**Seven-axis collaborative robot arm for ultrasound scanning**

**Who needs it, and why**
- A firm rents scanning carts to clinics that have no sonographer. The arm moves the probe, guided from afar or by itself.
- Carts change hands often. They are knocked in doorways, wiped many times a day and repaired on site.

**What it must do**
- Carry a 3 kg tool, its centre up to 80 mm beyond the tool face, in any position.
- Reach 850 mm from the shoulder axis to the tool face.
- Turn every joint at 80°/s or more, and at least 100° each way.
- Press the probe on with 5 to 30 N, and notice a touch anywhere along the arm.
- Withstand a 100 N push at the tool face with the arm level and loaded.
- Let staff change tools by hand; give the tool 24 V and data.
- Give the operator colour and depth images from the tool end.

**Limits and interfaces**
- Mass: 25 kg at most, for one technician to lift.
- Base and buttons within a 330 mm circle. The control equipment goes inside; the cart has room only for the supply.
- Cart: four M8 screws from below and two 6 mm dowels, all on a 200 mm circle.
- Supply: 48 V, 600 W, isolated, medical grade.
- Tool flange: ISO 9409-1-50-4-M6.

**Safety and surroundings**
- IEC 60601-1 and ISO/TS 15066.
- Alcohol wipes daily; a drink spilt on the base must not reach the electronics.
- Nothing outside that can snag clothing or tubing.
- A stop button that bears a 250 N palm blow.
- After a stop or a power cut, staff can move the arm off the patient by hand.

**Business**
- 100 arms a year.
- Parts and assembly: 15,000 euros or less per arm.
- Any worn joint is exchanged at the clinic with hand tools.

**Design reasoning**

**Three kilograms at full stretch**

I space the axes 445 mm from shoulder to elbow and 351 mm from elbow to wrist, with 186 mm more to the tool face. That gives 982 mm. At the required 850 mm, with the hand in line, the elbow is still bent by about 60°, well away from the straight arm that is hard to control.

The worst load is the level arm, with the payload 80 mm beyond the tool face. The payload alone asks 3 × 9.81 × 1.062 = 31 N·m of the shoulder, 18 of the elbow and 7.8 of the wrist. I estimate 51, 15 and 2.2 N·m more for the arm's own weight. The totals are 82, 33 and 10 N·m.

A 100 N push at the tool face adds 98, 54 and 19 N·m, which makes 180, 87 and 29.

**Three joint sizes along the arm**

One joint size throughout would be simplest to stock. But the large joint's bought parts weigh 1.87 kg and the small one's 0.52 kg. A large joint at the wrist, 796 mm from the shoulder, would add 1.34 × 9.81 × 0.796 = 10.5 N·m there. The shoulder would pass its rated 85 N·m.

Seven different joints would mean tiny batches. Three sizes are the compromise: large for J1 and J2, medium for J3 and J4, small for J5 to J7. At 100 arms a year this gives 200, 200 and 300 joints.

| | Large | Medium | Small |
|---|---|---|---|
| Needed, N·m | 82 | 33 | 10 |
| Rated / peak, N·m | 85 / 200 | 50 / 105 | 10 / 35 |
| Motor × 101 × 0.7, N·m | 92 | 49 | 14 |
| Brake × 101, N·m | 152 | 81 | 25 |

The 0.7 is an assumed gear efficiency. The 100:1 strain wave gear turns its circular spline, so the ratio is 101. J7 at 180°/s needs 3,030 rpm from its motor. A full-speed shoulder lift takes 82 × 1.57 = 129 W at the joint, or about 184 W with gear losses. Before the losses in the shoulder's motor and drive, that leaves over 400 W of the 600 W for the other joints and the electronics.

**Feeling a touch at the elbow**

One force sensor behind the tool would measure the probe's pressure, but would miss a patient's arm caught against the elbow. So each joint gets a torque disc of 7075 aluminium between the gear's output and the next link. Its webs are deep along the axis and narrow around it: stiff against tilt, supple in torque. There are 12 webs of 3.5 mm in the large disc, 12 of 2.5 mm in the medium and 8 of 3 mm in the small. My estimate is 100 MPa at most in the level, loaded arm and 280 MPa with the 100 N push, still to be tested.

The disc also carries the hard stop, an arc groove in which hardened pins run. One pin gives a roll joint 173° each way. Two pins give a pitch joint 123°, or 118° in the small size. The same disc serves both.

**What sits inside a joint**

A frameless motor, gear, crossed roller bearing and spring-applied brake are bought. I make the parts between them. Housings, shields and flanges are turned from 6061. The hollow shaft is stainless 420, hardened and ground where two seals run. All are round parts with only holes and flats added, which suits a few hundred a year without special tooling.

A thin steel tube turns with the output and runs back through the shaft. It keeps the cables off the spinning shaft, and brings the output angle to the drive board at the rear. One board reads both motor and output.

**Hollow links**

Half shells over an inner frame would put seams where wipes leave dirt. Milling from solid wastes metal: the upper arm alone needs at least 100 × 100 × 290 mm, or 7.8 kg of aluminium, and its curved inside is out of a cutter's reach. I choose one-piece A356 sand castings with a sand core and 3.5 mm walls. Machining is confined to the two ends: the joint seat, the spigot bore, their faces and the holes.

Each link slides over the torque disc's rim and is held by eight radial screws, M5, M4 or M3. In the six cast links a sprung white band covers them. Its gap to the joint ring is 0.6 mm, too narrow for a finger, with a rubber wiper behind it.

**Cables through seven axes**

Outside cables would snag and could not be wiped clean, so everything goes through the joints. Separate leads to the six motors beyond J1 would put 18 phase wires through that joint, besides those of brakes and encoders. Instead, 48 V, its return, a CAN pair and a stop pair run from drive board to drive board, with one camera coax beside them. In the wrist a slim plug, 8.9 × 3.9 mm and 9.7 mm across its corners, passes the smallest bore, 10.4 mm. A fold in each link pays out when a joint is drawn off.

**The drum**

The base plate is 12 mm thick. A turned pedestal stands on it and carries J1, so the covers bear none of the arm's load. The 180 N·m worst case, with the arm over one of the four M8 screws, puts at most about 900 N on the opposite one (180 / 0.2).

The electronics stand round the pedestal on a folded tray. At this volume the cost aim rules out moulds for the covers. Skirt and top are printed in PA12 and painted. The band between them is routed polycarbonate, rolled to a ring, and springs open at a seam to bare the electronics. A gutter under the top vents leads a spill to drains in the skirt.

The stop button's 22 mm collar presses on a seat outside the band. A 250 N blow gives 250 / 169 mm² = 1.5 MPa there.

**Tool, contacts and camera**

Screwing each tool to the ISO flange would need a key and leave loose screws near a patient. I put a bayonet on that flange: two sprung tabs turn under two lugs, and lock pins hold them. One tab is thicker, so the tool fits one way round. Twelve spring contacts carry power and data; their 24 V stays off until a seated tool grounds the first.

The camera sits in a milled aluminium pod, which conducts its 3 W away, behind one flush pane.

**Stopping, and letting go**

The stop button has two channels. One drops the brakes directly. The other makes the drives slow down and then disables them. While a second button is held, a battery feeds the boards with the motors disabled, and a brake opens only as its joint is led by hand.

**Assembly and exchange**

Each joint is built and run in on the bench. From the base outward, a joint is plugged in and screwed into the pedestal or link below it; then come the torque disc, the next link, the radial screws and the band. Exchange reverses this. The encoder rings are bonded, so a worn joint is replaced whole.

**Check against the brief**

- Payload: to be tested on the latch; missed on plain plates, where 3 kg may sit only 70 mm out (see ISO flange). The shoulder needs 82 of 85 N·m; J5 and J6 need all of their 10 N·m. With weights only estimated, that leaves the wrist no reserve: the parts must be weighed and the sums redone, and J5 and J6 need a stronger gear if they then pass 10 N·m.
- Reach: met, 982 mm against 850.
- Speed: rated 90°/s at the slowest joint; to be tested under load.
- Travel: met, 115° each way at J6, the least, where 100° is asked.
- Contact force and touch sensing: to be tested.
- 100 N push: missed with the power off. With it on, the push is within peak torque at every joint; the strength of discs and links is to be tested. With it off, the brakes hold the loaded arm, but their 152, 81 and 25 N·m are less than 180, 87 and 29, so they may slip under this push. Before any arm goes to a clinic, they must be exchanged for brakes of at least 1.8, 0.9 and 0.3 N·m (180, 87 and 29 divided by 101), and these must have held the push with the power off; the reserve on top, and what it costs in weight, heat and shock on the gears, has to be worked out.
- Tool change, 24 V and data: provided; to be tested.
- Images: colour and depth camera fitted; to be tested.
- Mass: estimated at 20 to 23 kg; to be weighed.
- Base: met, 293 of 330 mm, set by the stop button 146.5 mm from the axis. No control equipment is left to the cart.
- Cart pattern: met, four M8 threads and two reamed 6 mm holes on a 200 mm circle.
- Supply: the arm bus is limited to 11 A at 48 V, 528 W; total draw to be tested.
- ISO flange: pattern met (four M6 on 50 mm, 31.5 mm pilot, 6 mm dowel), with a restriction. With the latch off, a plate straight on the flange needs a 23 mm bore for the contact block and must fit the 67 mm circle that the pod's collar leaves free beside its flat. So a spacer for plain plates is to come in the box with each arm: 7075 aluminium, 66 mm across and 17 mm thick. It goes on in the latch's place, with the latch's four screws sunk 14.2 mm into it. Its back has the latch's pilot, bore and dowel slot. Its front has the same ISO pattern, turned 22.5° to clear the screw heads, and a pilot recess 6.5 mm deep, which ends 1.2 mm above the contacts. That front lies 7 mm beyond the tool face, and the spacer weighs about 40 g more than the latch and its face plate. With 3 kg at 80 mm the wrist would need 3 × 9.81 × 0.273 + 2.2 + 0.1 = 10.3 of its 10 N·m. The full payload is therefore missed on plain plates: a 3 kg tool there may have its centre only 70 mm out. This stays open until J5 and J6 get a gear rated for at least 10.3 N·m, or the buyer agrees to 70 mm.
- Standards, doorway knocks, wiping, spill, palm blow and hand release: to be tested. First the 0.4 mm gap between drum top and pedestal needs a seal, and it has to be worked out how staff hold the arm: with the shoulder's brake open it weighs up to 82 / 0.982 = 84 N at the tool face.
- Nothing to snag: met for the arm's cables, which run inside; supply and network leads enter at the base and need a guide on the cart, still to be agreed with the buyer. The camera pod stands out from the tool head, and the stop button's head overhangs its neck; both are to be tested.
- Joint exchange: possible with hand tools; to be tested at a clinic.
- Cost: not costed; quotes must be set against the 15,000 euros before release. Three joint sizes, sand castings and covers without moulds serve it.

The model below still has the weaker brakes. It shows the arm with its latch on; the spacer still has to be drawn.

design.py (build123d, millimetres) builds the pieces and their assembly, and ends with product, the parts list, where each made piece names the folder of its shop programs. Its other words: bodies: what moves as one, the first standing still; joins: how the copies of a body hold; joints: a tree, each at 0 in the pose drawn; couples: gears, screws, belts and cables; cables: drawn only; order: each copy with the way it comes from, and how far; show: about six seconds of the product at work; stands: false if it is held, hung or bolted down; mounted: what a wall, door or bench holds; yearly: how many are made in a year; spec: the ratings, loads, sizes and flows of such a product; drives: what moves each axis; tools: tool points with their payload; tolerances: datums, sizes and fits that matter, by piece. Part 1 of 4:

FILE: design.py
"""Seven-axis medical collaborative arm: six cast links, three sizes of joint, a drum base and a camera head."""

import functools
import math
from collections import defaultdict, namedtuple
from dataclasses import dataclass

from build123d import *


def named(**sizes):
    """Sizes that belong together."""
    return namedtuple("Sizes", sizes)(**sizes)


# ---- Axes ----
SHOULDER_HEIGHT = 365
UPPER_ARM_LENGTH = 445
FOREARM_LENGTH = 351
RING_FACE = {1: 177, 2: 24, 3: 206, 4: 20, 5: 167, 6: 35, 7: 134}  # J1 from the floor, the others from the middle of shoulder, elbow or wrist
POSE = {1: 0, 2: 30, 3: 0, 4: 89.5, 5: -90, 6: 89.5, 7: 29.5}  # from upright
TRAVEL = {1: 170, 2: 120, 3: 170, 4: 120, 5: 170, 6: 115, 7: 170}  # each way from upright
SPEED = {1: 90, 2: 90, 3: 120, 4: 120, 5: 150, 6: 150, 7: 180}  # degrees a second
RATIO = 101  # a 100:1 gear whose circular spline is the output
PAYLOAD = 3  # kg, its centre up to 80 from the tool face

# ---- Fits ----
SLIP = 0.03  # comes off a register
GEAR_PLAY = 0.01  # comes off the pilots that centre a gear on its bearing and its motor
GEAR_PRESS = 0.03  # of a wave generator on its shaft
SPIGOT_PLAY = 0.08  # comes off a link's spigot, an output flange's boss and the pedestal's foot
BOND = 0.04  # play of a bonded seat
PRESS = 0.02
BEARING_PRESS = 0.01
FREE = 0.4  # comes off a diameter that must not centre
PRINT_PLAY = 0.4
LEAD_IN = 0.5
EDGE_BREAK = 0.3

# ---- Screws: pitch, clearance hole, key, and the heads of ISO 4762, ISO 10642 and ISO 7380 ----
PITCH = {2: 0.4, 2.5: 0.45, 3: 0.5, 4: 0.7, 5: 0.8, 6: 1, 8: 1.25}
CLEAR = {2: 2.4, 2.5: 2.9, 3: 3.4, 4: 4.5, 5: 5.5, 6: 6.6}
KEY = {2: 1.5, 2.5: 2, 3: 2.5, 4: 3, 5: 4, 6: 5}
CAP_HEAD = {2: 3.8, 2.5: 4.5, 3: 5.5, 4: 7, 6: 10}
SUNK_HEAD = 2.24
BUTTON_HEAD = 1.9

# ---- Joints ----
RUNNING_GAP = 1  # between a joint ring and the next link
BAND_WALL = 1.5
BAND_SPLIT = 0.6
PILOT = 1.5  # depth of a register
LIP = 1.5  # shoulder behind a bearing
WAVE_SPRING = 1
CUP_WALL = 0.5
HUB_LENGTH = 6  # of the wave generator
SET_SCREW = named(d=3, length=4)
FLAT_LENGTH = 5
BRAKE_EAR = 3
ENCODER_RING = named(width=4, height=2.5)
ENCODER_HUB = named(seat=3, lip=1, wall=1.5, web=1.5)
ENCODER_HEAD = named(square=4, height=2.5)
ENCODER_GAP = 0.5
SHIM = named(bore=3, outside=6, thickness=0.5)  # DIN 988, under each standoff; chosen from 0.1 to 1 to set that gap
BRAKE_GAP = 1  # between the brake and what turns behind it
MOUTH_GAP = 0.3  # between a joint ring and its casting, so the screws clamp the gear and the bearing
SEAL_TRACK = 0.2  # comes off a journal's diameter, so the bearing passes the track of the motor seal without touching it
SEAL_LEAD_IN = 25  # degrees
BOARD = 1.6
BOARD_BORE = 14
STUD = 5  # of a standoff
POST_ANGLES = (60, 180, 300)
HEAD_ANGLE = 0  # of the read heads
LEAD_ANGLE = 155  # of the motor leads
STOP_TRAVEL = 173
STOP_PLAY = 0.15  # each side of a stop pin
STOP_HEAD_ROOM = 0.5  # over it
GROOVE_DEPTH = 0.78  # for each mm of an O-ring's cord
# No sleeve screw lies on a web, under a link's heel or over the column's throat; a link goes on one way only
ARM_SLEEVE, WRIST_SLEEVE = (65, 115, 145, 215, 245, 275, 305, 335), (20, 60, 105, 145, 215, 255, 300, 340)
WEB_RELIEF = 0.5  # under the measuring webs
BOSS_FLAT = named(depth=0.7, play=0.1)  # on the output flange's boss, toward -x: it clocks the torque disc
TIE = 2  # screws that keep a joint together until it is mounted
TIP_ROOM = 0.6  # under their tips

# The drive board and what lies under it
Rear = namedtuple("Rear", "name board post_circle post post_flats brake lead_radius lead_hole motor_track output_track out_radius")
WRIST_REAR = Rear("Wrist", board=56, post_circle=50, post=2.5, post_flats=4.5, brake=40, lead_radius=22, lead_hole=4, motor_track=16, output_track=10.5, out_radius=16.5)
ARM_REAR = Rear("Arm", board=74, post_circle=66, post=3, post_flats=5.5, brake=58, lead_radius=31.5, lead_hole=5, motor_track=24.5, output_track=16, out_radius=20.5)


@dataclass(frozen=True)
class Joint:
    """One size of joint. Its axis is z, its output looks toward +z, and z = 0 is the face of the bright ring."""

    name: str
    skin: float  # diameter of the links here
    ring: float  # width of the bright ring
    sleeve: float  # width of the white band
    spigot: float
    radial: tuple  # screws into the spigot
    size: int  # of the strain wave gear
    gear: float  # outside diameter
    race: tuple  # crossed roller bearing
    hat: tuple  # flexspline
    spline: tuple  # circular spline
    fixed_circle: float
    output_circle: float
    screws: tuple  # through the gear
    plates: tuple  # thicknesses of the flanges
    ties: tuple  # tie screws
    web: float  # width of the torque disc's webs, one between each two output screws
    stop: tuple  # hardened pin through the ring and into the output bearing
    o_ring: tuple  # on the fixed side of the gear
    flange_ring: tuple  # on its output side
    motor: tuple  # diameters, and lengths of stack and end winding
    bearing: tuple  # of the motor shaft
    shaft: tuple
    seals: tuple  # outside diameters and width
    tube_bearing: tuple  # carries the rear end of the cable tube
    brake: tuple
    rear: Rear
    torque: tuple  # N m
    grams: tuple  # of the bought parts

    def __post_init__(self):
        """Heights and diameters that follow from the catalogue sizes."""
        put = self.__dict__.update
        put(race_top=-self.ring, count=self.screws.count, thread=self.screws.thread, stator=self.motor.stator, journal=self.bearing.bore, end=self.shaft.ends, tube=self.tube_bearing.bore)
        put(race_bottom=self.race_top - self.race.width, spline_bottom=self.race_top + 1, mouth=self.race_top - MOUTH_GAP)
        put(hat_bottom=self.race_bottom - self.hat.flange, spline_top=self.spline_bottom + self.spline.width)
        put(shield_bottom=self.hat_bottom - self.plates.shield, flange_top=self.spline_top + self.plates.flange, disc_top=RUNNING_GAP + self.sleeve)
        put(seat=self.shield_bottom - self.plates.housing, core_top=self.shield_bottom - 0.5 - self.motor.winding, nose_top=self.spline_bottom - 1.5)
        put(core_bottom=self.core_top - self.motor.stack, front_bearing=self.nose_top - self.seals.width - LIP - self.bearing.width)
        put(floor_top=self.core_bottom - self.motor.winding - 1, front_seal=self.spline_top + HUB_LENGTH + 0.8)
        put(floor_bottom=self.floor_top - self.bearing.width - WAVE_SPRING - LIP, shaft_top=self.front_seal + self.seals.width + 0.3)
        put(brake_bottom=self.floor_bottom - self.brake.length, boss_top=self.shaft_top + 4.7, set_screw=self.spline_top + 3.2)
        put(hub_bottom=self.brake_bottom - BRAKE_GAP - ENCODER_RING.height, barrel=max(self.end, self.tube_bearing.outside) + 2 * ENCODER_HUB.wall)
        put(track=self.hub_bottom - 0.5 - ENCODER_RING.height, shaft_bottom=self.hub_bottom + self.tube_bearing.width + ENCODER_HUB.lip)
        put(board=self.track - ENCODER_GAP - ENCODER_HEAD.height, seal_track=self.journal - SEAL_TRACK, boss_shoulder=self.front_seal + self.seals.width + 2.5)
        put(housing=self.stator + 6, hub=self.end + 8, boss=self.end + 15, lip=self.seals.rear - 2, flat=self.end / 2 - self.shaft.flat)
        put(disc_hub=self.output_circle + CAP_HEAD[self.thread] + 1.5, disc_rim=self.spigot - 4 * self.radial.thread, neck=self.skin - 2 * BAND_WALL)
        put(wiper=(self.spigot + self.neck) / 2 + 1.6, stop_circle=(self.spigot + self.disc_rim) / 2, stop_depth=self.stop.top + STOP_HEAD_ROOM - RUNNING_GAP)


LARGE = Joint(
    "Large", skin=128, ring=7, sleeve=14, spigot=112, radial=named(thread=5, length=16, angles=ARM_SLEEVE),
    size=25, gear=110, torque=named(rated=85, peak=200),
    race=named(bore=68, rollers=89, width=20), hat=named(cup=64, bore=84, flange=3.5), spline=named(d=85, width=10),
    fixed_circle=102, output_circle=77, screws=named(count=12, thread=4, fixed_length=40, output_length=30),
    plates=named(housing=4, shield=3, flange=2.5), ties=named(fixed_length=20, output_length=16),
    web=3.5, stop=named(d=6, length=20, top=4.2, angle=50), o_ring=named(bore=88, cord=1.5), flange_ring=named(bore=66, cord=1.5),
    motor=named(stator=85, rotor=52, bore=34, stack=16, winding=5), bearing=named(name="6806", bore=30, outside=42, width=7),
    shaft=named(ends=28, bore=23, flat=0.8), seals=named(rear=37, front=35, width=4), tube_bearing=named(name="6704", bore=20, outside=27, width=4),
    brake=named(length=14, torque=1.5), rear=ARM_REAR,
    grams=named(flexspline=65, spline=190, generator=200, outer_ring=430, inner_ring=350, stator=300, rotor=120, brake=210))
MEDIUM = Joint(
    "Medium", skin=102, ring=6, sleeve=12, spigot=90, radial=named(thread=4, length=10, angles=ARM_SLEEVE),
    size=20, gear=90, torque=named(rated=50, peak=105),
    race=named(bore=54, rollers=73, width=17.5), hat=named(cup=51, bore=68, flange=3), spline=named(d=70, width=7.5),
    fixed_circle=84, output_circle=62, screws=named(count=12, thread=3, fixed_length=35, output_length=25),
    plates=named(housing=3, shield=2.5, flange=2.5), ties=named(fixed_length=20, output_length=16),
    web=2.5, stop=named(d=5, length=16, top=3.7, angle=50), o_ring=named(bore=72, cord=1.5), flange_ring=named(bore=53, cord=1),
    motor=named(stator=70, rotor=42, bore=28, stack=14, winding=4), bearing=named(name="6805", bore=25, outside=37, width=7),
    shaft=named(ends=24, bore=19, flat=0.8), seals=named(rear=32, front=31, width=4), tube_bearing=named(name="6703", bore=17, outside=23, width=4),
    brake=named(length=12, torque=0.8), rear=ARM_REAR,
    grams=named(flexspline=40, spline=100, generator=110, outer_ring=265, inner_ring=220, stator=170, rotor=65, brake=160))
SMALL = Joint(
    "Small", skin=78, ring=5, sleeve=9, spigot=68, radial=named(thread=3, length=8, angles=WRIST_SLEEVE),
    size=14, gear=70, torque=named(rated=10, peak=35),
    race=named(bore=38, rollers=54, width=14), hat=named(cup=36, bore=48, flange=2.5), spline=named(d=50, width=6),
    fixed_circle=64, output_circle=44, screws=named(count=8, thread=3, fixed_length=30, output_length=20),
    plates=named(housing=3, shield=2.5, flange=2), ties=named(fixed_length=16, output_length=12),
    web=3, stop=named(d=4, length=14, top=3.2, angle=55), o_ring=named(bore=52, cord=1), flange_ring=named(bore=36.5, cord=1),
    motor=named(stator=50, rotor=30, bore=20, stack=10, winding=3), bearing=named(name="6803", bore=17, outside=26, width=5),
    shaft=named(ends=16, bore=13, flat=0.5), seals=named(rear=23, front=22, width=3), tube_bearing=named(name="6701", bore=12, outside=18, width=4),
    brake=named(length=10, torque=0.25), rear=WRIST_REAR,
    grams=named(flexspline=20, spline=42, generator=45, outer_ring=150, inner_ring=110, stator=65, rotor=25, brake=65))
JOINT = {1: LARGE, 2: LARGE, 3: MEDIUM, 4: MEDIUM, 5: SMALL, 6: SMALL, 7: SMALL}

# ---- Links ----
# Each stands upright about the middle of its pitch axis: the roll axis is z, the pitch axis y, and its back bulges toward +y.
# Its skin is drawn to a cage of rows from the roll end to the pitch end; a row runs from the throat over the flank to the back.
# The leads are how far the skin runs straight on from each ring. The far sides mirror the near ones
LINK_WALL = 3.5
BORE_STOCK = 2  # what the core leaves on a machined bore
SPIGOT_STOP = 3  # width of the shoulder that the torque disc meets
SEAT_DOWEL = named(d=3, length=8)
COLUMN_LEADS = (18, 3)
COLUMN_ROWS = (
    ((0, -71, -119), (50, -50, -118), (70, -2, -129), (52, 50, -125), (0, 71, -125)),
    ((0, -72, -92), (51, -51, -98), (71, 1, -118), (52, 54, -99), (0, 74, -99)),
    ((0, -59, -79), (57, -39, -92), (71, 10, -105), (48, 64, -72), (0, 83, -71)),
    ((0, -38, -81), (64, -21, -88), (70, 28, -81), (43, 84, -42), (0, 101, -34)),
    ((0, -29, -82), (64, -9, -83), (71, 47, -41), (52, 98, -8), (0, 116, 8)),
    ((0, -23, -83), (64, 0, -73), (70, 49, -11), (53, 92, 27), (0, 108, 51)),
    ((0, -16, -83), (61, 1, -59), (69, 32, 4), (49, 64, 52), (0, 73, 72)),
    ((0, -11, -76), (52, -7, -51), (71, 0, 3), (49, 27, 51), (0, 32, 70)),
)
SHOULDER_LEADS = (15, 3)
SHOULDER_ROWS = (
    ((0, -57, 154), (39, -41, 154), (57, 2, 154), (39, 41, 166), (0, 55, 172)),
    ((0, -58, 121), (46, -34, 122), (57, 3, 122), (33, 45, 141), (0, 59, 151)),
    ((0, -40, 97), (48, -10, 99), (52, 20, 105), (33, 60, 120), (0, 75, 133)),
    ((0, -1, 93), (41, 34, 88), (49, 59, 102), (46, 94, 109), (0, 109, 105)),
    ((0, 21, 90), (48, 53, 82), (71, 88, 85), (65, 125, 77), (0, 136, 55)),
    ((0, 32, 89), (55, 63, 69), (79, 96, 45), (73, 131, 17), (0, 141, -7)),
    ((0, 41, 86), (58, 61, 55), (75, 88, 6), (57, 106, -34), (0, 120, -62)),
    ((0, 46, 77), (52, 49, 49), (71, 61, -3), (48, 79, -51), (0, 91, -70)),
)
UPPER_ARM_LEADS = (12, 4)
UPPER_ARM_ROWS = (
    ((0, -56, -193), (38, -42, -196), (56, 3, -196), (40, 40, -192), (0, 56, -192)),
    ((0, -51, -167), (32, -36, -169), (48, 4, -167), (36, 41, -162), (0, 58, -160)),
    ((0, -31, -141), (26, -18, -141), (40, 15, -139), (30, 47, -133), (0, 61, -130)),
    ((0, -3, -112), (23, 8, -111), (36, 34, -105), (27, 60, -95), (0, 71, -92)),
    ((0, 9, -89), (29, 21, -82), (42, 49, -66), (30, 80, -52), (0, 92, -47)),
    ((0, 8, -75), (37, 23, -61), (52, 57, -31), (39, 92, -6), (0, 107, 3)),
    ((0, 3, -66), (42, 15, -46), (57, 49, -5), (41, 80, 32), (0, 92, 46)),
    ((0, -3, -60), (42, 1, -39), (56, 24, 3), (39, 43, 41), (0, 49, 56)),
)
ELBOW_LEADS = (14, 3)
ELBOW_ROWS = (
    ((0, -43, 126), (30, -31, 125), (44, 0, 126), (29, 31, 137), (0, 43, 139)),
    ((0, -43, 91), (31, -30, 96), (43, 0, 104), (30, 34, 121), (0, 48, 123)),
    ((0, -32, 69), (37, -17, 79), (41, 12, 98), (27, 45, 109), (0, 61, 108)),
    ((0, -10, 63), (38, 6, 76), (36, 40, 96), (24, 71, 98), (0, 88, 85)),
    ((0, 15, 72), (31, 35, 76), (38, 65, 89), (41, 99, 66), (0, 109, 46)),
    ((0, 28, 74), (34, 51, 63), (61, 81, 56), (56, 106, 19), (0, 115, -2)),
    ((0, 37, 71), (43, 53, 47), (64, 72, 15), (46, 92, -26), (0, 99, -43)),
    ((0, 41, 62), (42, 43, 40), (57, 49, -2), (39, 68, -41), (0, 72, -56)),
)
FOREARM_LEADS = (15, 7)
FOREARM_ROWS = (
    ((0, -44, -147), (31, -30, -149), (43, 0, -150), (31, 30, -148), (0, 40, -147)),
    ((0, -42, -134), (29, -28, -133), (42, 0, -129), (31, 29, -125), (0, 40, -123)),
    ((0, -29, -113), (28, -17, -112), (38, 7, -107), (28, 29, -103), (0, 38, -99)),
    ((0, -6, -87), (27, 4, -84), (32, 24, -78), (22, 36, -76), (0, 41, -72)),
    ((0, 3, -69), (28, 15, -61), (32, 39, -46), (20, 55, -40), (0, 61, -37)),
    ((0, 2, -58), (31, 17, -44), (38, 48, -17), (25, 67, 0), (0, 75, 6)),
    ((0, -3, -50), (33, 10, -33), (43, 41, 3), (29, 53, 32), (0, 56, 42)),
    ((0, -12, -45), (32, -4, -29), (43, 17, 4), (29, 25, 31), (0, 27, 45)),
)
WRIST_LEADS = (7, 12)
WRIST_ROWS = (
    ((0, -43, 99), (31, -31, 101), (43, 0, 108), (31, 33, 113), (0, 46, 113)),
    ((0, -43, 64), (32, -29, 67), (43, 1, 86), (35, 40, 105), (0, 55, 103)),
    ((0, -31, 41), (34, -14, 45), (40, 12, 78), (35, 52, 100), (0, 67, 95)),
    ((0, 2, 37), (27, 17, 48), (34, 39, 83), (40, 80, 91), (0, 91, 82)),
    ((0, 36, 55), (21, 54, 66), (37, 77, 76), (41, 105, 65), (0, 110, 54)),
    ((0, 52, 61), (31, 75, 56), (47, 98, 39), (36, 108, 24), (0, 117, 9)),
    ((0, 62, 59), (40, 79, 37), (43, 98, -4), (24, 106, -23), (0, 109, -34)),
    ((0, 63, 49), (39, 69, 28), (43, 95, -10), (23, 86, -35), (0, 82, -43)),
)
Link = namedtuple("Link", "name number rows leads")  # link n is turned by joint n and holds joint n + 1
COLUMN = Link("Column", 1, COLUMN_ROWS, COLUMN_LEADS)
SHOULDER = Link("Shoulder", 2, SHOULDER_ROWS, SHOULDER_LEADS)
UPPER_ARM = Link("Upper arm", 3, UPPER_ARM_ROWS, UPPER_ARM_LEADS)
ELBOW = Link("Elbow", 4, ELBOW_ROWS, ELBOW_LEADS)
FOREARM = Link("Forearm", 5, FOREARM_ROWS, FOREARM_LEADS)
WRIST = Link("Wrist", 6, WRIST_ROWS, WRIST_LEADS)
LINKS = (COLUMN, SHOULDER, UPPER_ARM, ELBOW, FOREARM, WRIST)
SPAN = {1: SHOULDER_HEIGHT, 3: UPPER_ARM_LENGTH, 5: FOREARM_LENGTH}

# ---- Drum ----
DRUM = 250
DRUM_WALL = 3
SKIRT_TOP = 29
BAND_TOP = 135
DRUM_TOP = 169.5
BAND = 248
DRUM_LIP = 4
DRUM_PLAY = 0.6  # between its covers
TOP_ROUND = 21
TOP_CROWN = 2
SKIRT_FOOT = named(d=226, z=2)
SLOT_VENTS = named(count=16, width=3.5, inner_radius=85, outer_radius=104, sweep=26, first=1)
ARC_VENTS = named(count=10, width=4, radius=72, span=26, first=27)
GUTTER = named(inner=63.2, outer=110, wall=1.5, fall=2, rim=4.5, spout=116, spout_width=8, first=45)  # under the vents
INLETS = named(count=7, width=3.5, height=19, between=3.3, rows=22)  # in the black band, behind the fan
PANEL = named(angle=-12, floor=111, width=40, height=82, z=83)
PANEL_WING = named(reach=46, height=44, corner=1.5, angle=15, opening=36)  # the recess runs on toward the front
PANEL_FRAME = named(wall=1.6, flange=2.5, thickness=1, draw=0.5, yoke=2.5)  # how it is held in the band
PANEL_THREAD = 10  # length of the thread on sockets and buttons
POWER_INLET = named(thread=20, z=89)
NETWORK_INLET = named(thread=16, z=58)
BUTTONS = named(thread=16, z=105, stop_angle=90, release_angle=110, seat=125.5, backing=118.5, pad=24)  # at the back
PLATE = named(d=220, thickness=12)
FOOT_CIRCLE = 200  # four M8 from the cart
PILLAR = named(circle=208, angle=34, length=140, flats=7)
SKIRT_TAB = named(circle=206, angle=56, width=11)
PEDESTAL = named(collar=120, head=125, waist=102, foot=124, foot_height=12)
PEDESTAL_CIRCLE = 110
PEDESTAL_WINDOW = named(d=24, z=48)
TRAY = named(sheet=2, bend_radius=2, reach=100, half_width=50, bore=128)
TRAY_CIRCLE = 156
TRAY_CORNER = 70
WING_TOP = {90: 91, 180: 140, 270: 140}
FAN = named(square=50, depth=15, screws=40, z=62)
EARTH_STUD = (64, -64)

# What the wings carry; across and up are the distances between its screws
Unit = namedtuple("Unit", "angle z width height depth across up")
COMPUTER = Unit(angle=180, z=61, width=96, height=78, depth=33, across=86, up=58)
CONVERTER = Unit(angle=180, z=121, width=76, height=32, depth=20, across=66, up=0)
CONTROLLER = Unit(angle=270, z=45, width=86, height=48, depth=22, across=76, up=0)
SAFETY_BOARD = Unit(angle=270, z=106, width=96, height=64, depth=BOARD, across=88, up=56)
BATTERY = Unit(angle=90, z=27, width=70, height=17, depth=30, across=60, up=0)
SAFETY_STANDOFF = 8
# What lies on the tray's floor
FloorUnit = namedtuple("FloorUnit", "x y length width height across")
NETWORK_SWITCH = FloorUnit(x=82, y=-25, length=46, width=30, height=17, across=39)
BRAKE_RESISTOR = FloorUnit(x=82, y=25, length=46, width=28, height=15, across=39)

# ---- Tool head: z = 0 is the face of the last joint ring, and the camera pod stands toward +y ----
HEAD = 75
LIGHT_TOP = 13
LIGHT_SEAT = 73
WIPER_LAND = named(d=74.8, top=1.7)  # at the tool flange's foot
LIGHT_SPLIT = -45
FLANGE = named(outside=70, bore=60, face=42)
FLANGE_FLAT = 33.5
TOOL_BOARD = named(d=58, z=29, screw_circle=51, recess=42)
BOARD_SPACER = named(bore=2.7, outside=6, thickness=0.5)  # ISO 7089, one at each screw: they hold the tool board's copper off the flange
CAMERA_WAY = named(d=6, z=24)
POD_FACE = 41.6
ISO_FLANGE = named(circle=50, thread=6, pilot=31.5, dowel=6)  # ISO 9409-1-50-4-M6
LATCH_TOP = 49
LATCH = 66  # its diameter, inside the pod's collar
LATCH_SLOT = named(width=ISO_FLANGE.dowel + SLIP, play=0.5)  # for the flange's dowel, with this play each way along the radius
TOOL_FACE = 52
LUG_ANGLE = 122
LUG_SPAN = 40
BAYONET = named(d=42, corner=2.2, entry_depth=4.5)
WAYS = named(d=45, depths=(2.5, 3.5), stop=8)  # under the lugs; each ends at a stop of so many degrees
RAMP = named(width=1, angle=30)  # on the lugs' backs
ENTRY = named(radius=16.75, width=8, from_lug=48, span=50)
LOCK_PIN = named(d=5, length=9.5, pin=4, stroke=2)
FACE_SCREWS = named(circle=55, angles=(7, 122, 187, 302))
FACE_THREAD = 2.5
RELEASE_HOLES = named(circle=39, d=2)
CONTACT_BLOCK = named(d=22, flange=28, top=50)
BLOCK_SEAL = named(bore=20.5, cord=1, groove=20.8, width=1.4, z=43)
CONTACTS = named(circle=17.2, between=24, d=1.5)
POD_TOP, POD_CROWN = 94, 100  # height over the axis, radius of the top
POD_HALF, POD_WIDEST, POD_FLANK = 46, 64, 60  # half width, its height, radius of a side
POD_CORNER, POD_WAIST, POD_BACK = 28, 35, 9
POD_EDGE, POD_BLEND = 1.5, 4  # round of its front edge, and from its face into the collar
POD_SEAM = 22.5  # between the pod and its cover
POD_BOND = 0.2  # play of the collar on the flange, and of the window in the pod
POD_ROOM = named(ledge=2, web=3, floor=17, width=42, height=22, corner=6.5)  # for the camera
WINDOW = named(frame=4.5, lower_radius=45.5, corner=9, thickness=1)
LENS_MASK = named(thickness=1.5, play=0.2)  # behind the window
DEPTH_LENS = named(x=-15, y=73.5, d=12)
COLOUR_LENS = named(x=0, y=61, d=7)
EMITTERS = named(x=31, y=53, width=4, height=6)
CAMERA_SCREWS = named(x=27, y=72)
CAMERA_SEAT = 31

# ---- Keyed sockets; those on boards are entered from the side ----
Socket = namedtuple("Socket", "name ways width depth height plug")  # plug: how far that stands out
BUS_SOCKET = Socket("Bus", "2 x 15 A and 4 signal contacts", 13, 6, 5, 4)
SLIM_SOCKET = Socket("Slim bus", "2 x 7 A and 4 signal contacts", 9.5, 6, 4.5, 4)  # its plug passes the small cable tube
POWER_SOCKET = Socket("Power", "3 x 15 A", 9, 6, 5, 4)
MOTOR_SOCKET = Socket("Motor", "3 x 15 A and 2 signal contacts", 11, 6, 5, 4)
SIGNAL_SOCKET = Socket("Signal", "4 x 1 A", 8, 4, 4, 2.5)
COIL_SOCKET = Socket("Coil", "2 x 2 A", 5.5, 4, 4, 2.5)
HARNESS_SOCKET = Socket("Harness", BUS_SOCKET.ways, 15, 9, 5, 4)
COAX_JACK = named(d=4, length=9, x=1.1, y=5.9)  # beside it
HARNESS_SEAT = 9  # both stand this far over the mouth of a cable tube
REAR_JACK = named(x=-13.5, y=-1.7, z=8)  # lies on the inlet socket of a drive board; from the back of that socket's plug
CABLE_SLEEVE = named(length=3, width=11.6, height=4.5, wall=1.15, from_plug=2.3)  # round the bus wires, where they are tied to a drive board
CABLE_TIE = named(width=1.8, thickness=0.9, head=3, hole=2.2)
Port = namedtuple("Port", "socket x y angle")  # where on a board the wires leave the plug, and their direction
OUT_ANGLE = 240  # where the onward socket lies on a drive board
ROW_TURN = 300 - OUT_ANGLE  # of a harness socket from its link's x, so the wires in a joint lie straight in the middle of its travel
WIRE_PITCH, COAX = 2.3, 1.8
BEND_RADIUS = 3.2  # in diameters


# ---- Sketches and features that many pieces use ----
Holes = namedtuple("Holes", "kind d spots top bottom")  # drill, ream, counterbore, tap, blind tap or countersink; the tool enters at top


def polar(radius, angle):
    return radius * math.cos(math.radians(angle)), radius * math.sin(math.radians(angle))


def circle_of(diameter, angles):
    return [polar(diameter / 2, angle) for angle in angles]


def spread(count, first=0):
    return [first + 360 * k / count for k in range(count)]


def corners(profile):
    """The outline of a half section given as (diameter, z) or (diameter, z, chamfer)."""
    outline = []
    for before, (d, z, *chamfer), after in zip([profile[-1], *profile], profile, [*profile[1:], profile[0]]):
        for other in (before, after) if chamfer else ():
            share = chamfer[0] / math.hypot((other[0] - d) / 2, other[1] - z)
            outline.append((d + (other[0] - d) * share, z + (other[1] - z) * share))
        outline += [] if chamfer else [(d, z)]
    return outline


def half_section(profile, plane=Plane.XY):
    """The face to revolve about the plane's normal."""
    return Face(Wire.make_polygon([plane.from_local_coords((d / 2, 0, z)) for d, z in corners(profile)]))


def annulus(bore, outside, bottom, top):
    return [(bore, bottom), (outside, bottom), (outside, top), (bore, top)]


def sleeve_section(bore, outside, bottom, top):
    """A ring with a lead-in at each end of its bore."""
    return [(bore, bottom, EDGE_BREAK), (outside, bottom), (outside, top), (bore, top, EDGE_BREAK)]


def discs(d, spots, z):
    with BuildSketch(Plane.XY.offset(z)) as sketch:
        with Locations(*spots):
            Circle(d / 2)
    return sketch.sketch


def arc_slot(radius, width, middle, span, z):
    """A slot with round ends along a circle about the axis."""
    with BuildSketch(Plane.XY.offset(z)) as sketch:
        for way in (-1, 1):
            with BuildLine(mode=Mode.PRIVATE) as path:
                CenterArc((0, 0), radius, middle, way * span / 2)
            SlotArc(path.line.edge(), width)
    return sketch.sketch


def cut_holes(groups):
    for kind, d, spots, top, bottom in groups:
        way = math.copysign(1, bottom - top)
        if kind == "countersink":
            with Locations(*[Location((x, y, top), (90 - 90 * way, 0, 0)) for x, y in spots]):
                Cone(d / 2, 0, d / 2, align=(Align.CENTER, Align.CENTER, Align.MIN), mode=Mode.SUBTRACT)
            continue
        extrude(discs(d, spots, top), abs(bottom - top), (0, 0, way), mode=Mode.SUBTRACT)
        if kind == "blind tap":
            extrude(discs(d - PITCH[d], spots, bottom), 2 * PITCH[d], (0, 0, way), mode=Mode.SUBTRACT)


def turned(profile, holes=()):
    """A piece that is one revolve and its holes."""
    with BuildPart() as piece:
        revolve(half_section(profile), Axis.Z)
        cut_holes(holes)
    return piece.part


def radial(angle, radius, z):
    """A place on a round face, its z pointing outward."""
    return Plane(origin=(*polar(radius, angle), z), x_dir=(0, 0, 1), z_dir=(*polar(1, angle), 0)).location


UP = (Align.CENTER, Align.CENTER, Align.MIN)
DOWN = (Align.CENTER, Align.CENTER, Align.MAX)


# ---- Standard parts ----
@functools.cache
def make_screw(standard, d, length):
    tip = [(0, -length), (d, -length, 0.12 * d)]
    top, key = {"ISO4762": (d, KEY[d]), "ISO10642": (0, KEY[d] * 0.8), "ISO7380": (0.55 * d, KEY[d] * 0.8), "ISO4026": (0, d / 2)}[standard]
    if standard == "ISO4762":
        head = [(d, 0), (CAP_HEAD[d], 0), (CAP_HEAD[d], top, 0.1 * d)]
    elif standard == "ISO10642":
        head = [(d, -(SUNK_HEAD - 1) * d / 2), (SUNK_HEAD * d, 0)]
    elif standard == "ISO7380":
        head = [(d, 0), (BUTTON_HEAD * d, 0), (BUTTON_HEAD * d, 0.1 * d), (1.5 * d, 0.38 * d), (d, top)]
    else:
        head = [(d, 0)]
    with BuildPart() as screw:
        revolve(half_section([*tip, *head, (0, top)]), Axis.Z)
        with BuildSketch(Plane.XY.offset(top)):
            RegularPolygon(key / 2, 6, major_radius=False)
        extrude(amount=-0.42 * d, mode=Mode.SUBTRACT)
    return screw.part


def make_dowel(d, length):
    return turned([(0, 0), (d, 0, d / 10), (d, length, d / 10), (0, length)])


def make_o_ring(bore, cord):
    with BuildPart() as ring:
        Torus((bore + cord) / 2, cord / 2)
    return ring.part


def make_standoff(d, flats, length, stud):
    """Hexagon from z = 0 up, tapped at its foot, with a stud on top."""
    with BuildPart() as standoff:
        with BuildSketch():
            RegularPolygon(flats / 2, 6, major_radius=False)
        extrude(amount=length)
        extrude(discs(d, [(0, 0)], length), stud)
        cut_holes([Holes("tap", d, [(0, 0)], 0, 2.5 * d)])
    return standoff.part


def make_panel_nut(d):
    with BuildPart() as nut:
        with BuildSketch():
            RegularPolygon(d / 2 + 2, 6, major_radius=False)
            Circle(d / 2, mode=Mode.SUBTRACT)
        extrude(amount=-3)
    return nut.part


def socket_tongue(socket, play):
    """The plug's nose; one corner is cut off as its key."""
    half, top = socket.width / 2 - 0.8 + play, socket.height - 0.7 + play
    with BuildSketch(Plane.YZ.offset(-socket.plug)) as sketch:
        Polygon((-half, 0.7 - play), (half, 0.7 - play), (half, top - 1), (half - 1, top), (-half, top), align=None)
    return sketch.sketch


def make_socket(socket):
    with BuildPart() as body:
        with Locations((-socket.plug, 0, 0)):
            Box(socket.depth, socket.width, socket.height, align=(Align.MAX, Align.CENTER, Align.MIN))
        extrude(socket_tongue(socket, 0.05), socket.depth - 1, (-1, 0, 0), mode=Mode.SUBTRACT)
    return body.part


def make_plug(socket):
    """Without its latch and its contacts"""
    with BuildPart() as body:
        with Locations((0, 0, 0.3)):
            Box(socket.plug, socket.width - 0.6, socket.height - 0.6, align=(Align.MAX, Align.CENTER, Align.MIN))
        extrude(socket_tongue(socket, 0), socket.depth - 1.2, (-1, 0, 0))
    return body.part


# ---- Joint: hole patterns ----
def screw_angles(j):
    return spread(j.count, 22.5 if j.count == 8 else 0)


def tie_angles(j):
    """Between screws and not opposite each other, so the rings of a joint go together one way only."""
    return (135, 225) if j.count == 8 else (135, 255)


def fixed_holes(j, top, bottom):
    return Holes("drill", CLEAR[j.thread], circle_of(j.fixed_circle, screw_angles(j)), top, bottom)


def output_holes(j, top, bottom):
    return Holes("drill", CLEAR[j.thread], circle_of(j.output_circle, screw_angles(j)), top, bottom)


def tie_holes(j, circle, top, bottom, kind="drill", d=CLEAR[TIE]):
    return Holes(kind, d, circle_of(circle, tie_angles(j)), top, bottom)


def stop_spots(j):
    return circle_of(j.stop_circle, (j.stop.angle, -j.stop.angle))


def dowel_spot(j):
    return polar(j.fixed_circle / 2, 180 if j.count == 8 else 195)


def tie_seat(j):
    return j.seat + TIP_ROOM + j.ties.fixed_length


# ---- Joint: pieces that are made ----
def motor_housing_profile(j):
    bore, outside = j.stator + BOND, j.bearing.outside
    return [(outside - 3, j.floor_bottom), (j.housing, j.floor_bottom, LEAD_IN), (j.housing, j.seat), (j.gear - FREE, j.seat, EDGE_BREAK), (j.gear - FREE, j.shield_bottom),
            (bore, j.shield_bottom, LEAD_IN), (bore, j.core_bottom), (j.stator - 2, j.core_bottom), (j.stator - 2, j.floor_top),
            (outside, j.floor_top, EDGE_BREAK), (outside, j.floor_bottom + LIP), (outside - 3, j.floor_bottom + LIP)]


def motor_housing_holes(j):
    rear = j.rear
    return [fixed_holes(j, j.shield_bottom, j.seat),
            tie_holes(j, j.fixed_circle, j.shield_bottom, j.seat, "tap", TIE),
            Holes("drill", SEAT_DOWEL.d + 0.2, [dowel_spot(j)], j.shield_bottom, j.seat),
            Holes("blind tap", rear.post, circle_of(rear.post_circle, POST_ANGLES), j.floor_bottom, j.floor_bottom + STUD + 0.7),
            Holes("drill", rear.lead_hole, [polar(rear.lead_radius - 0.3, LEAD_ANGLE)], j.floor_bottom, j.floor_top)]


def make_motor_housing(j):
    """A cup for the stator, with the rear bearing in its floor."""
    with BuildPart() as housing:
        revolve(half_section(motor_housing_profile(j)), Axis.Z)
        cut_holes(motor_housing_holes(j))
    return housing.part


def front_shield_profile(j):
    register, hat, nose, outside = j.stator + BOND - SLIP, j.hat.bore - GEAR_PLAY, j.bearing.outside + 6, j.bearing.outside
    bearing_top, seal_bottom = j.front_bearing + j.bearing.width, j.nose_top - j.seals.width
    return [(j.stator - 3, j.shield_bottom - PILOT), (register, j.shield_bottom - PILOT, EDGE_BREAK), (register, j.shield_bottom), (j.gear - FREE, j.shield_bottom),
            (j.gear - FREE, j.hat_bottom), (hat, j.hat_bottom), (hat, j.hat_bottom + PILOT, EDGE_BREAK), (nose, j.hat_bottom + PILOT), (nose, j.nose_top, LEAD_IN),
            (j.seals.rear, j.nose_top, EDGE_BREAK), (j.seals.rear, seal_bottom), (j.lip, seal_bottom), (j.lip, bearing_top),
            (outside, bearing_top), (outside, j.shield_bottom, LEAD_IN), (j.stator - 3, j.shield_bottom)]


def front_shield_holes(j):
    return [fixed_holes(j, j.hat_bottom, j.shield_bottom), tie_holes(j, j.fixed_circle, j.hat_bottom, j.shield_bottom)]


def make_front_shield(j):
    """Closes the motor; its nose carries the front bearing and the shaft seal inside the flexspline."""
    with BuildPart() as shield:
        revolve(half_section(front_shield_profile(j)), Axis.Z)
        cut_holes(front_shield_holes(j))
    return shield.part


def motor_shaft_profile(j):
    end, journal, seat, collar = j.end - SLIP, j.journal + BEARING_PRESS, j.motor.bore - BOND, j.motor.bore + 3
    journal_bottom, journal_top, gear_seat, land = j.floor_top - j.bearing.width - 1, j.front_bearing + j.bearing.width + 0.5, j.end + GEAR_PRESS, j.spline_top + HUB_LENGTH
    cone = j.seals.width - 1.5  # leads the output seal's lip onto its land
    return [(j.shaft.bore, j.shaft_bottom), (end, j.shaft_bottom, EDGE_BREAK), (end, journal_bottom - (journal - end) / 2), (journal, journal_bottom), (journal, j.floor_top),
            (seat, j.floor_top, EDGE_BREAK), (seat, j.core_top), (collar, j.core_top), (collar, j.core_top + 2), (seat, j.core_top + 2), (seat, j.front_bearing),
            (journal, j.front_bearing), (journal, journal_top), (j.seal_track, journal_top), (j.seal_track, j.spline_bottom), (gear_seat, j.spline_bottom), (gear_seat, land), (end, land),
            (end, j.shaft_top - cone), (end - 2 * cone * math.tan(math.radians(SEAL_LEAD_IN)), j.shaft_top), (j.shaft.bore, j.shaft_top)]


def motor_shaft_flats(j):
    """Under the wave generator's set screw, and for the brake disc."""
    return [(j.set_screw - FLAT_LENGTH / 2, j.set_screw + FLAT_LENGTH / 2), (j.shaft_bottom, j.floor_bottom - 1)]


def make_motor_shaft(j):
    """Hardened and ground for its two lip seals. The motor seal goes on over a fitting sleeve, which covers the flat and the shoulder."""
    with BuildPart() as shaft:
        revolve(half_section(motor_shaft_profile(j)), Axis.Z)
        for bottom, top in motor_shaft_flats(j):
            with Locations((j.flat, 0, bottom)):
                Box(j.end, j.end, top - bottom, align=(Align.MIN, Align.CENTER, Align.MIN), mode=Mode.SUBTRACT)
    return shaft.part


def tube_top(j):
    return j.boss_top - 0.8


def output_flange_profile(j):
    register, rim, boss, seal_top = j.spline.d + SLIP, j.spline.d + 3, j.boss - SPIGOT_PLAY, j.front_seal + j.seals.width
    return [(register, j.spline_top - PILOT, EDGE_BREAK), (rim, j.spline_top - PILOT), (rim, j.flange_top, 1), (boss, j.flange_top), (boss, j.boss_shoulder, LEAD_IN),
            (j.tube + 6, j.boss_shoulder), (j.tube + 6, j.boss_top, LEAD_IN), (j.tube - 0.8, j.boss_top), (j.tube - 0.8, tube_top(j)), (j.tube, tube_top(j)), (j.tube, seal_top + 1, EDGE_BREAK),
            (j.end + 2, seal_top + 1), (j.end + 2, seal_top), (j.seals.front, seal_top), (j.seals.front, j.front_seal - EDGE_BREAK, EDGE_BREAK), (j.hub + 2, j.front_seal - EDGE_BREAK), (j.hub + 2, j.spline_top), (register, j.spline_top)]


def output_flange_holes(j):
    return [output_holes(j, j.flange_top, j.spline_top), tie_holes(j, j.output_circle, j.flange_top, j.spline_top),
            tie_holes(j, j.output_circle, j.flange_top, j.spline_top, "countersink", SUNK_HEAD * TIE)]


def boss_flat(j):
    return BOSS_FLAT.depth - j.boss / 2


def flange_groove(j):
    """Middle diameter, width and depth of the O-ring's groove."""
    bore, cord = j.flange_ring
    return bore + cord, cord + 0.5, GROOVE_DEPTH * cord


def make_output_flange(j):
    """Closes the gear, and carries the front seal and the cable tube."""
    with BuildPart() as flange:
        revolve(half_section(output_flange_profile(j)), Axis.Z)
        middle, width, depth = flange_groove(j)
        revolve(half_section(annulus(middle - width, middle + width, j.spline_top, j.spline_top + depth)), Axis.Z, mode=Mode.SUBTRACT)
        cut_holes(output_flange_holes(j))
        with Locations((boss_flat(j) + BOSS_FLAT.play, 0, j.flange_top)):
            Box(j.boss, j.boss, j.boss_top, align=(Align.MAX, Align.CENTER, Align.MIN), mode=Mode.SUBTRACT)
    return flange.part


TUBE_WALL = 0.5


def make_cable_tube(j):
    """Keeps the cables off the motor shaft, and brings the output's angle to the rear, where a bearing carries it."""
    with BuildPart() as tube:
        revolve(half_section(annulus(j.tube - 2 * TUBE_WALL, j.tube - BOND, j.track, tube_top(j))), Axis.Z)
    return tube.part


def encoder_hub_profile(j):
    outside, barrel, top = j.tube_bearing.outside - BEARING_PRESS, j.barrel - BOND, j.shaft_bottom + ENCODER_HUB.seat
    lip, bearing_top, collar = min(j.end, j.tube_bearing.outside) - LIP, j.hub_bottom + j.tube_bearing.width, j.hub_bottom + ENCODER_HUB.web
    return [(outside, j.hub_bottom, EDGE_BREAK), (barrel, j.hub_bottom, EDGE_BREAK), (barrel, collar), (j.barrel + 3, collar), (j.barrel + 3, collar + 1), (j.barrel, collar + 1), (j.barrel, top, EDGE_BREAK),
            (j.end, top, EDGE_BREAK), (j.end, j.shaft_bottom), (lip, j.shaft_bottom), (lip, bearing_top), (outside, bearing_top)]


def make_encoder_hub(j):
    """Caps the motor shaft: it holds the cable tube's bearing, and its shoulders set the gap of both encoder rings."""
    with BuildPart() as hub:
        revolve(half_section(encoder_hub_profile(j)), Axis.Z)
    return hub.part


def make_tube_liner(j):
    """Stands out at both ends, so no wire rubs on the tube's edges."""
    outside = j.tube - 2 * TUBE_WALL - BOND
    return turned(annulus(outside - 0.6, outside, j.track - 1, j.boss_top + 1))


def make_socket_holder(j):
    """Sits on the output flange's boss and holds the sockets of the next link's harness and coax, so a pull on them ends here."""
    socket, play, seat, foot = HARNESS_SOCKET, 0.3, j.boss_top + HARNESS_SEAT, j.boss_top + 1.5
    bore, bottom, top = j.tube + 6 + play, j.boss_shoulder, seat + socket.depth - 1
    with BuildPart() as holder:
        revolve(half_section([(bore, bottom, EDGE_BREAK), (bore + 4, bottom), (bore + 4, foot), (bore, foot)]), Axis.Z)
        with BuildSketch(Plane.XY.offset(foot)):
            Circle(bore / 2 + 2)
            with Locations((0, COAX_JACK.y + COAX_JACK.d / 2 + 1.6)):
                Rectangle(socket.width + 4, 2 * bore, align=(Align.CENTER, Align.MAX), mode=Mode.INTERSECT)
        extrude(amount=top - foot)
        with Locations((0, -(socket.height + play) / 2, foot)):  # way out for the torque leads
            Box(2 * bore, bore, seat - 1.5 - foot, align=(Align.CENTER, Align.MIN, Align.MIN), mode=Mode.SUBTRACT)
        for width, floor in ((BUS_SOCKET.width, foot), (socket.width + play, seat)):  # the lead's far plug is threaded through
            with Locations((0, 0, floor)):
                Box(width, socket.height + play, top, align=UP, mode=Mode.SUBTRACT)
        spot = [(COAX_JACK.x, COAX_JACK.y)]
        cut_holes([Holes("drill", COAX_JACK.d - 0.8, spot, top, foot), Holes("drill", COAX_JACK.d + play, spot, top, seat)])
        with Locations((COAX_JACK.x, 0, foot)):  # the jack comes up through the socket's room, and its lead is laid in here
            Box(COAX + play, COAX_JACK.y, top, align=(Align.CENTER, Align.MIN, Align.MIN), mode=Mode.SUBTRACT)
    return holder.part


def make_coax_saddle():
    """Straddles the inlet socket of a drive board, and cradles the rear jack of the joint's coax against an end wall."""
    socket, (x, y, z), (d, length), wall, play = BUS_SOCKET, REAR_JACK, COAX_JACK[:2], 1.2, 0.1
    with BuildPart() as saddle:
        with BuildSketch(Plane.YZ.offset(-socket.plug - socket.depth)):
            with Locations((0, socket.height)):
                Rectangle(socket.width + 2 * (wall + play), 2 * wall)
                Rectangle(socket.width + 2 * play, 2 * wall, align=(Align.CENTER, Align.MAX), mode=Mode.SUBTRACT)
        extrude(amount=x + length + socket.plug + socket.depth)
        with Locations((x - wall, y, socket.height)):
            Box(length + wall, d + play + 2 * wall, z + wall - socket.height, align=(Align.MIN, Align.CENTER, Align.MIN))
        for start, width in ((x, d + play), (x - wall, COAX + PRINT_PLAY)):
            with BuildSketch(Plane.YZ.offset(start)):
                SlotCenterPoint((y, z + d), (y, z), width)
            extrude(amount=length, mode=Mode.SUBTRACT)
    return saddle.part


def torque_disc_profile(j):
    """As turned: the bore is milled out to its flat afterwards."""
    spigot, bore, lead_in = j.spigot - SPIGOT_PLAY, j.boss - 2, 1 + EDGE_BREAK
    return [(bore, j.flange_top, lead_in), (j.disc_rim, j.flange_top), (j.disc_rim, RUNNING_GAP, EDGE_BREAK), (spigot, RUNNING_GAP, EDGE_BREAK), (spigot, j.disc_top, LEAD_IN), (bore, j.disc_top, lead_in)]


def disc_bore(j):
    with BuildSketch(Plane.XY.offset(j.flange_top)) as sketch:
        Circle(j.boss / 2)
        with Locations((boss_flat(j), 0)):
            Rectangle(j.boss, j.boss, align=(Align.MAX, Align.CENTER), mode=Mode.SUBTRACT)
        fillet([v for v in sketch.vertices() if v.X < 0], DISC_CUTTER / 2 + 0.2)
    return sketch.sketch


DISC_CUTTER = 4


def torque_disc_holes(j):
    return [output_holes(j, j.disc_top, j.flange_top)]


def web_angles(j):
    return [angle + 180 / j.count for angle in screw_angles(j)]


def web_reliefs(j):
    """They keep the webs off the output flange."""
    return Holes("counterbore", j.web + 3.5, circle_of(j.output_circle + 4, web_angles(j)), j.flange_top, j.flange_top + WEB_RELIEF)


def window_way(j):
    """Width of a window, and its middle line: out along the flank of the web on +x, round a screw, and in along the next web."""
    radius, width = (j.disc_hub + j.disc_rim) / 4 - 0.1, (j.disc_rim - j.disc_hub) / 2 - 0.2
    beside, pitch = (j.web + width) / 2, 360 / j.count
    root, corner = Vector(j.output_circle / 2, beside), Vector(math.sqrt(radius ** 2 - beside ** 2), beside)
    return width, radius, [root, corner, *[Vector(p.X, -p.Y).rotate(Axis.Z, pitch) for p in (corner, root)]]


def window_shape(j):
    width, radius, (start, first, second, end) = window_way(j)
    with BuildSketch() as sketch:
        with BuildLine():
            Line(start, first)
            RadiusArc(first, second, -radius)
            Line(second, end)
            offset(amount=width / 2)
        make_face()
    return sketch.sketch


def stop_groove(j):
    """Radius, width, middle and span of the groove in which the stop pins run."""
    radius = j.stop_circle / 2
    return radius, j.stop.d + 2 * STOP_PLAY, 0, 2 * (STOP_TRAVEL - math.degrees(STOP_PLAY / radius))


def radial_height(j):
    """Just past the middle of the sleeve, so the threads keep a wall to the stop groove."""
    return RUNNING_GAP + j.sleeve / 2 + 0.5


def make_torque_disc(j):
    """A spoked sensor whose rim is the spigot of the next link. Its many deep webs are stiff against tilt and supple in torque:
    the level, loaded arm stresses them to 100 MPa at most, a push of 100 N on the tool to 280, and rated torque bends them by 350 to 600 microstrain."""
    with BuildPart() as disc:
        revolve(half_section(torque_disc_profile(j)), Axis.Z)
        extrude(disc_bore(j), j.disc_top - j.flange_top, (0, 0, 1), mode=Mode.SUBTRACT)
        for angle in web_angles(j):
            extrude(Location((0, 0, j.flange_top), angle) * window_shape(j), j.disc_top - j.flange_top, (0, 0, 1), mode=Mode.SUBTRACT)
        extrude(arc_slot(*stop_groove(j), RUNNING_GAP), j.stop_depth, mode=Mode.SUBTRACT)
        cut_holes([*torque_disc_holes(j), web_reliefs(j)])
        with Locations(*[radial(angle, j.spigot / 2, radial_height(j)) for angle in j.radial.angles]):
            Cylinder(j.radial.thread / 2, (j.spigot - j.disc_rim) / 2 + 0.5, align=DOWN, mode=Mode.SUBTRACT)
    return disc.part


WIPER = named(width=1.5, depth=1.5, lip=0.3, from_rim=0.7, squeeze=0.35)


def joint_ring_profile(j):
    return [(j.spline.d + 4, j.race_top, EDGE_BREAK), (j.skin, j.race_top, EDGE_BREAK), (j.skin, 0, EDGE_BREAK), (j.spline.d + 4, 0, EDGE_BREAK)]


def joint_ring_holes(j):
    screws = fixed_holes(j, 0, j.race_top)
    return [screws, Holes("counterbore", CAP_HEAD[j.thread] + 0.5, screws.spots, 0, -j.thread), Holes("ream", j.stop.d - PRESS, stop_spots(j), 0, j.race_top)]


def make_joint_ring(j):
    """The bright ring: it clamps the output bearing, and holds the stop pins and the wiper."""
    with BuildPart() as ring:
        revolve(half_section(joint_ring_profile(j)), Axis.Z)
        revolve(half_section(annulus(j.wiper - WIPER.width, j.wiper + WIPER.width, -WIPER.depth, 0)), Axis.Z, mode=Mode.SUBTRACT)
        cut_holes(joint_ring_holes(j))
    return ring.part


def split_band(bore, outside, bottom, top, split=BAND_SPLIT):
    with BuildPart() as band:
        revolve(half_section(annulus(bore, outside, bottom, top)), Axis.Z)
        Box(outside, split, 4 * top, align=(Align.MIN, Align.CENTER, Align.CENTER), mode=Mode.SUBTRACT)
    return band.part


def make_screw_band(j):
    """The white band that is sprung over the radial screws."""
    return split_band(j.neck + 0.1, j.skin, RUNNING_GAP - 0.4, j.disc_top - 0.2)


def drive_board_notch(rear):
    """Radius of its floor and its width: the motor and brake leads pass the board here."""
    return rear.lead_radius - rear.lead_hole / 2 - 1.2, rear.lead_hole + 2.5


def notch_lanes(rear):
    """Where the motor leads and the brake lead come through the notch, seen on the board."""
    return [Vector(along, across).rotate(Axis.Z, -LEAD_ANGLE) for along, across in ((rear.lead_radius - 0.3, 0), (rear.brake / 2 + 4, -rear.lead_hole / 2))]


def drive_ports(rear):
    motor, brake = (lane + Vector(polar(reach, angle)) for lane, (reach, angle) in zip(notch_lanes(rear), (MOTOR_REACH, BRAKE_REACH)))
    return {"in": Port(BUS_SOCKET, rear.board / 2 - 5, 0, 0), "out": Port(BUS_SOCKET if rear is ARM_REAR else SLIM_SOCKET, *polar(rear.out_radius, -OUT_ANGLE), 180 - OUT_ANGLE), "torque": Port(SIGNAL_SOCKET, *polar(9, 180 - OUT_ANGLE), -OUT_ANGLE),
            "motor": Port(MOTOR_SOCKET, motor.X, motor.Y, MOTOR_REACH[1] + 180), "brake": Port(COIL_SOCKET, brake.X, brake.Y, BRAKE_REACH[1] + 180)}


MOTOR_REACH, BRAKE_REACH = (8, -20), (5, 60)  # distance and direction from the notch to the plug


def tie_spots(rear):
    """The two holes for the cable tie in front of the onward plug."""
    along, across = rear.out_radius - CABLE_SLEEVE.from_plug, (CABLE_SLEEVE.width + CABLE_TIE.thickness) / 2
    return [tuple(Vector(along, side * across).rotate(Axis.Z, -OUT_ANGLE))[:2] for side in (-1, 1)]

def make_drive_board(rear):
    """Its underside, z = 0, looks at the encoder rings; its top carries the sockets."""
    floor, width = drive_board_notch(rear)
    with BuildPart() as board:
        with BuildSketch():
            Circle(rear.board / 2)
            Circle(BOARD_BORE / 2, mode=Mode.SUBTRACT)
            with Locations(polar(floor + rear.board / 4, -LEAD_ANGLE)):
                SlotOverall(rear.board / 2, width, rotation=-LEAD_ANGLE, mode=Mode.SUBTRACT)
        extrude(amount=BOARD)
        cut_holes([Holes("drill", rear.post + 0.2, circle_of(rear.post_circle, POST_ANGLES), 0, BOARD), Holes("drill", CABLE_TIE.hole, tie_spots(rear), 0, BOARD)])
    return board.part


# ---- Joint: pieces that are bought ----
def make_stator(j):
    outside, rotor, _, _, winding = j.motor
    bore, top, bottom = rotor + 1, j.core_top + winding, j.core_bottom - winding
    return turned([(bore + 2, bottom, 0.8), (outside - 4, bottom, 0.8), (outside - 4, j.core_bottom), (outside, j.core_bottom, EDGE_BREAK), (outside, j.core_top), (outside - 4, j.core_top),
                   (outside - 4, top, 0.8), (bore + 2, top, 0.8), (bore + 2, j.core_top), (bore, j.core_top), (bore, j.core_bottom), (bore + 2, j.core_bottom)])


def make_rotor(j):
    return turned(sleeve_section(j.motor.bore, j.motor.rotor, j.core_bottom, j.core_top))


def bearing_split(size):
    return size.bore + 0.32 * (size.outside - size.bore)


def make_bearing_inner(size):
    return turned(sleeve_section(size.bore, bearing_split(size), 0, size.width))


def make_bearing_outer(size):
    return turned([(bearing_split(size) + 0.1, 0), (size.outside, 0, EDGE_BREAK), (size.outside, size.width, EDGE_BREAK), (bearing_split(size) + 0.1, size.width)])


def make_wave_spring(j):
    """The room that it takes when pressed to half its height, without its waves"""
    bottom = j.floor_bottom + LIP
    return turned(annulus(j.bearing.outside - 4, j.bearing.outside - FREE, bottom, bottom + WAVE_SPRING))


def make_shaft_seal(shaft, outside, width):
    return turned([(shaft + 1.5, 0), (outside + BOND, 0, EDGE_BREAK), (outside + BOND, width), (outside - 1.6, width), (outside - 1.6, 1), (shaft + 2.4, 1), (shaft + 1.4, width - 0.4), (shaft, width - 0.4), (shaft, width - 1)])


def race_recess(j):
    return j.race.rollers + 4


def make_flexspline(j):
    """A pilot on its flange centres it in the outer ring of the output bearing."""
    cup, bore, _ = j.hat
    ring, cord = j.o_ring
    groove = [(ring + cord - 1.4 * cord, j.hat_bottom), (ring + cord - 1.4 * cord, j.hat_bottom + GROOVE_DEPTH * cord), (ring + cord + 1.4 * cord, j.hat_bottom + GROOVE_DEPTH * cord), (ring + cord + 1.4 * cord, j.hat_bottom)]
    outside, inside = race_recess(j) - GEAR_PLAY, race_recess(j) - 2 * PILOT
    pilot = [(outside, j.race_bottom), (outside, j.race_bottom + PILOT, EDGE_BREAK), (inside, j.race_bottom + PILOT), (inside, j.race_bottom)]
    return turned([(bore, j.hat_bottom, EDGE_BREAK), *groove, (j.gear - FREE, j.hat_bottom), (j.gear - FREE, j.race_bottom), *pilot, (cup, j.race_bottom), (cup, j.spline_top - 0.5),
                   (cup - 2 * CUP_WALL, j.spline_top - 0.5), (cup - 2 * CUP_WALL, j.race_bottom - CUP_WALL), (bore, j.race_bottom - CUP_WALL)],
                  [fixed_holes(j, j.race_bottom, j.hat_bottom), tie_holes(j, j.fixed_circle, j.race_bottom, j.hat_bottom)])


def make_circular_spline(j):
    return turned([(j.hat.cup + 0.2, j.spline_bottom), (j.spline.d, j.spline_bottom, EDGE_BREAK), (j.spline.d, j.spline_top, EDGE_BREAK), (j.hat.cup + 0.2, j.spline_top)],
                  [output_holes(j, j.spline_top, j.spline_bottom), tie_holes(j, j.output_circle, j.spline_top, j.spline_bottom)])


def make_wave_generator(j):
    outside, top = j.hat.cup - 2 * CUP_WALL - 0.2, j.spline_top - 0.5
    with BuildPart() as generator:
        revolve(half_section([(j.end, j.spline_bottom, EDGE_BREAK), (outside, j.spline_bottom, EDGE_BREAK), (outside, top), (j.hub, top), (j.hub, j.spline_top + HUB_LENGTH), (j.end, j.spline_top + HUB_LENGTH)]), Axis.Z)
        with Locations(radial(0, 0, j.set_screw)):
            Cylinder(SET_SCREW.d / 2, j.hub, align=UP, mode=Mode.SUBTRACT)
    return generator.part


def roller_track(j, play):
    middle, half = j.race_top - j.race.width / 2, j.race.width / 8
    return [(j.race.rollers - half + play, middle - half), (j.race.rollers + half + play, middle), (j.race.rollers - half + play, middle + half)]


def stop_foot(j):
    return j.stop.top - j.stop.length


def make_roller_outer_ring(j):
    """It holds the feet of the stop pins; the second hole is a radial slot, so both go in."""
    track, floor, hole, depth = roller_track(j, 0.1), j.race_bottom + PILOT + 0.5, j.stop.d + SLIP, j.race_top - stop_foot(j) + 0.5
    first, second = stop_spots(j)
    with BuildPart() as ring:
        revolve(half_section([(track[0][0], floor), (race_recess(j), floor), (race_recess(j), j.race_bottom, EDGE_BREAK), (j.gear - SLIP, j.race_bottom, EDGE_BREAK),
                              (j.gear - SLIP, j.race_top, EDGE_BREAK), (track[0][0], j.race_top), *track[::-1]]), Axis.Z)
        cut_holes([fixed_holes(j, j.race_top, j.race_bottom), tie_holes(j, j.fixed_circle, j.race_top, j.race_bottom), tie_holes(j, j.fixed_circle, j.race_top, tie_seat(j), d=CAP_HEAD[TIE] + FREE)])
        with BuildSketch(Plane.XY.offset(j.race_top)):
            with Locations(first):
                Circle(hole / 2)
            with Locations(second):
                SlotCenterToCenter(2 * STOP_PLAY, hole, rotation=-j.stop.angle)
        extrude(amount=-depth, mode=Mode.SUBTRACT)
    return ring.part


def inner_ring_taps(j):
    bottom = j.spline_bottom - 2.7 * j.thread
    return [Holes("tap", j.thread, circle_of(j.output_circle, screw_angles(j)), j.spline_bottom, bottom), tie_holes(j, j.output_circle, j.spline_bottom, j.spline_bottom - 8, "tap", TIE)]


def make_roller_inner_ring(j):
    """A rim centres the circular spline on it."""
    track, bore, outside, under = roller_track(j, 0), j.spline.d + GEAR_PLAY, j.spline.d + 3, j.race_top + 0.3
    rim = [(track[0][0], under), (outside, under), (outside, j.spline_bottom + PILOT), (bore, j.spline_bottom + PILOT, EDGE_BREAK), (bore, j.spline_bottom)]
    return turned([(j.race.bore, j.race_bottom + 1), (track[0][0], j.race_bottom + 1), *track, *rim, (j.race.bore, j.spline_bottom)], inner_ring_taps(j))


def brake_disc_room(j):
    return j.floor_bottom - 4.2, j.floor_bottom - 2


def make_brake(j):
    """Coil, springs, armature and cover plate."""
    rear, (bottom, top) = j.rear, brake_disc_room(j)
    with BuildPart() as brake:
        with BuildSketch(Plane.XY.offset(j.floor_bottom)):
            for angle in POST_ANGLES:
                with Locations(polar((rear.post_circle + rear.brake) / 4 - 1, angle)):
                    SlotCenterToCenter((rear.post_circle - rear.brake) / 2 + 2, rear.board - rear.post_circle, rotation=angle)
        extrude(amount=-BRAKE_EAR)
        revolve(half_section(annulus(j.barrel + 1.5, rear.brake, j.brake_bottom, j.floor_bottom)), Axis.Z)
        revolve(half_section(annulus(0, rear.brake - 4, bottom, top)), Axis.Z, mode=Mode.SUBTRACT)
        cut_holes([Holes("drill", CLEAR[rear.post], circle_of(rear.post_circle, POST_ANGLES), j.floor_bottom, j.floor_bottom - BRAKE_EAR)])
    return brake.part


def make_brake_disc(j):
    bottom, top = brake_disc_room(j)
    with BuildPart() as disc:
        with BuildSketch(Plane.XY.offset(bottom + 0.1)):
            Circle(j.rear.brake / 2 - 3)
            Circle(j.end / 2, mode=Mode.SUBTRACT)
            with Locations((j.flat + SLIP, 0)):
                Rectangle(2, j.end / 1.5, align=(Align.MIN, Align.CENTER))
        extrude(amount=top - bottom - 0.2)
    return disc.part


def make_motor_encoder_ring(j):
    """It lies well inside the brake and the board's notch, which keep the leads off its rim."""
    inner, outer, top = 2 * j.rear.motor_track - ENCODER_RING.width, 2 * j.rear.motor_track + ENCODER_RING.width, j.hub_bottom + ENCODER_HUB.web
    return turned([(j.barrel, j.hub_bottom), (inner, j.hub_bottom), (inner, j.track), (outer, j.track), (outer, top), (j.barrel, top, EDGE_BREAK)])
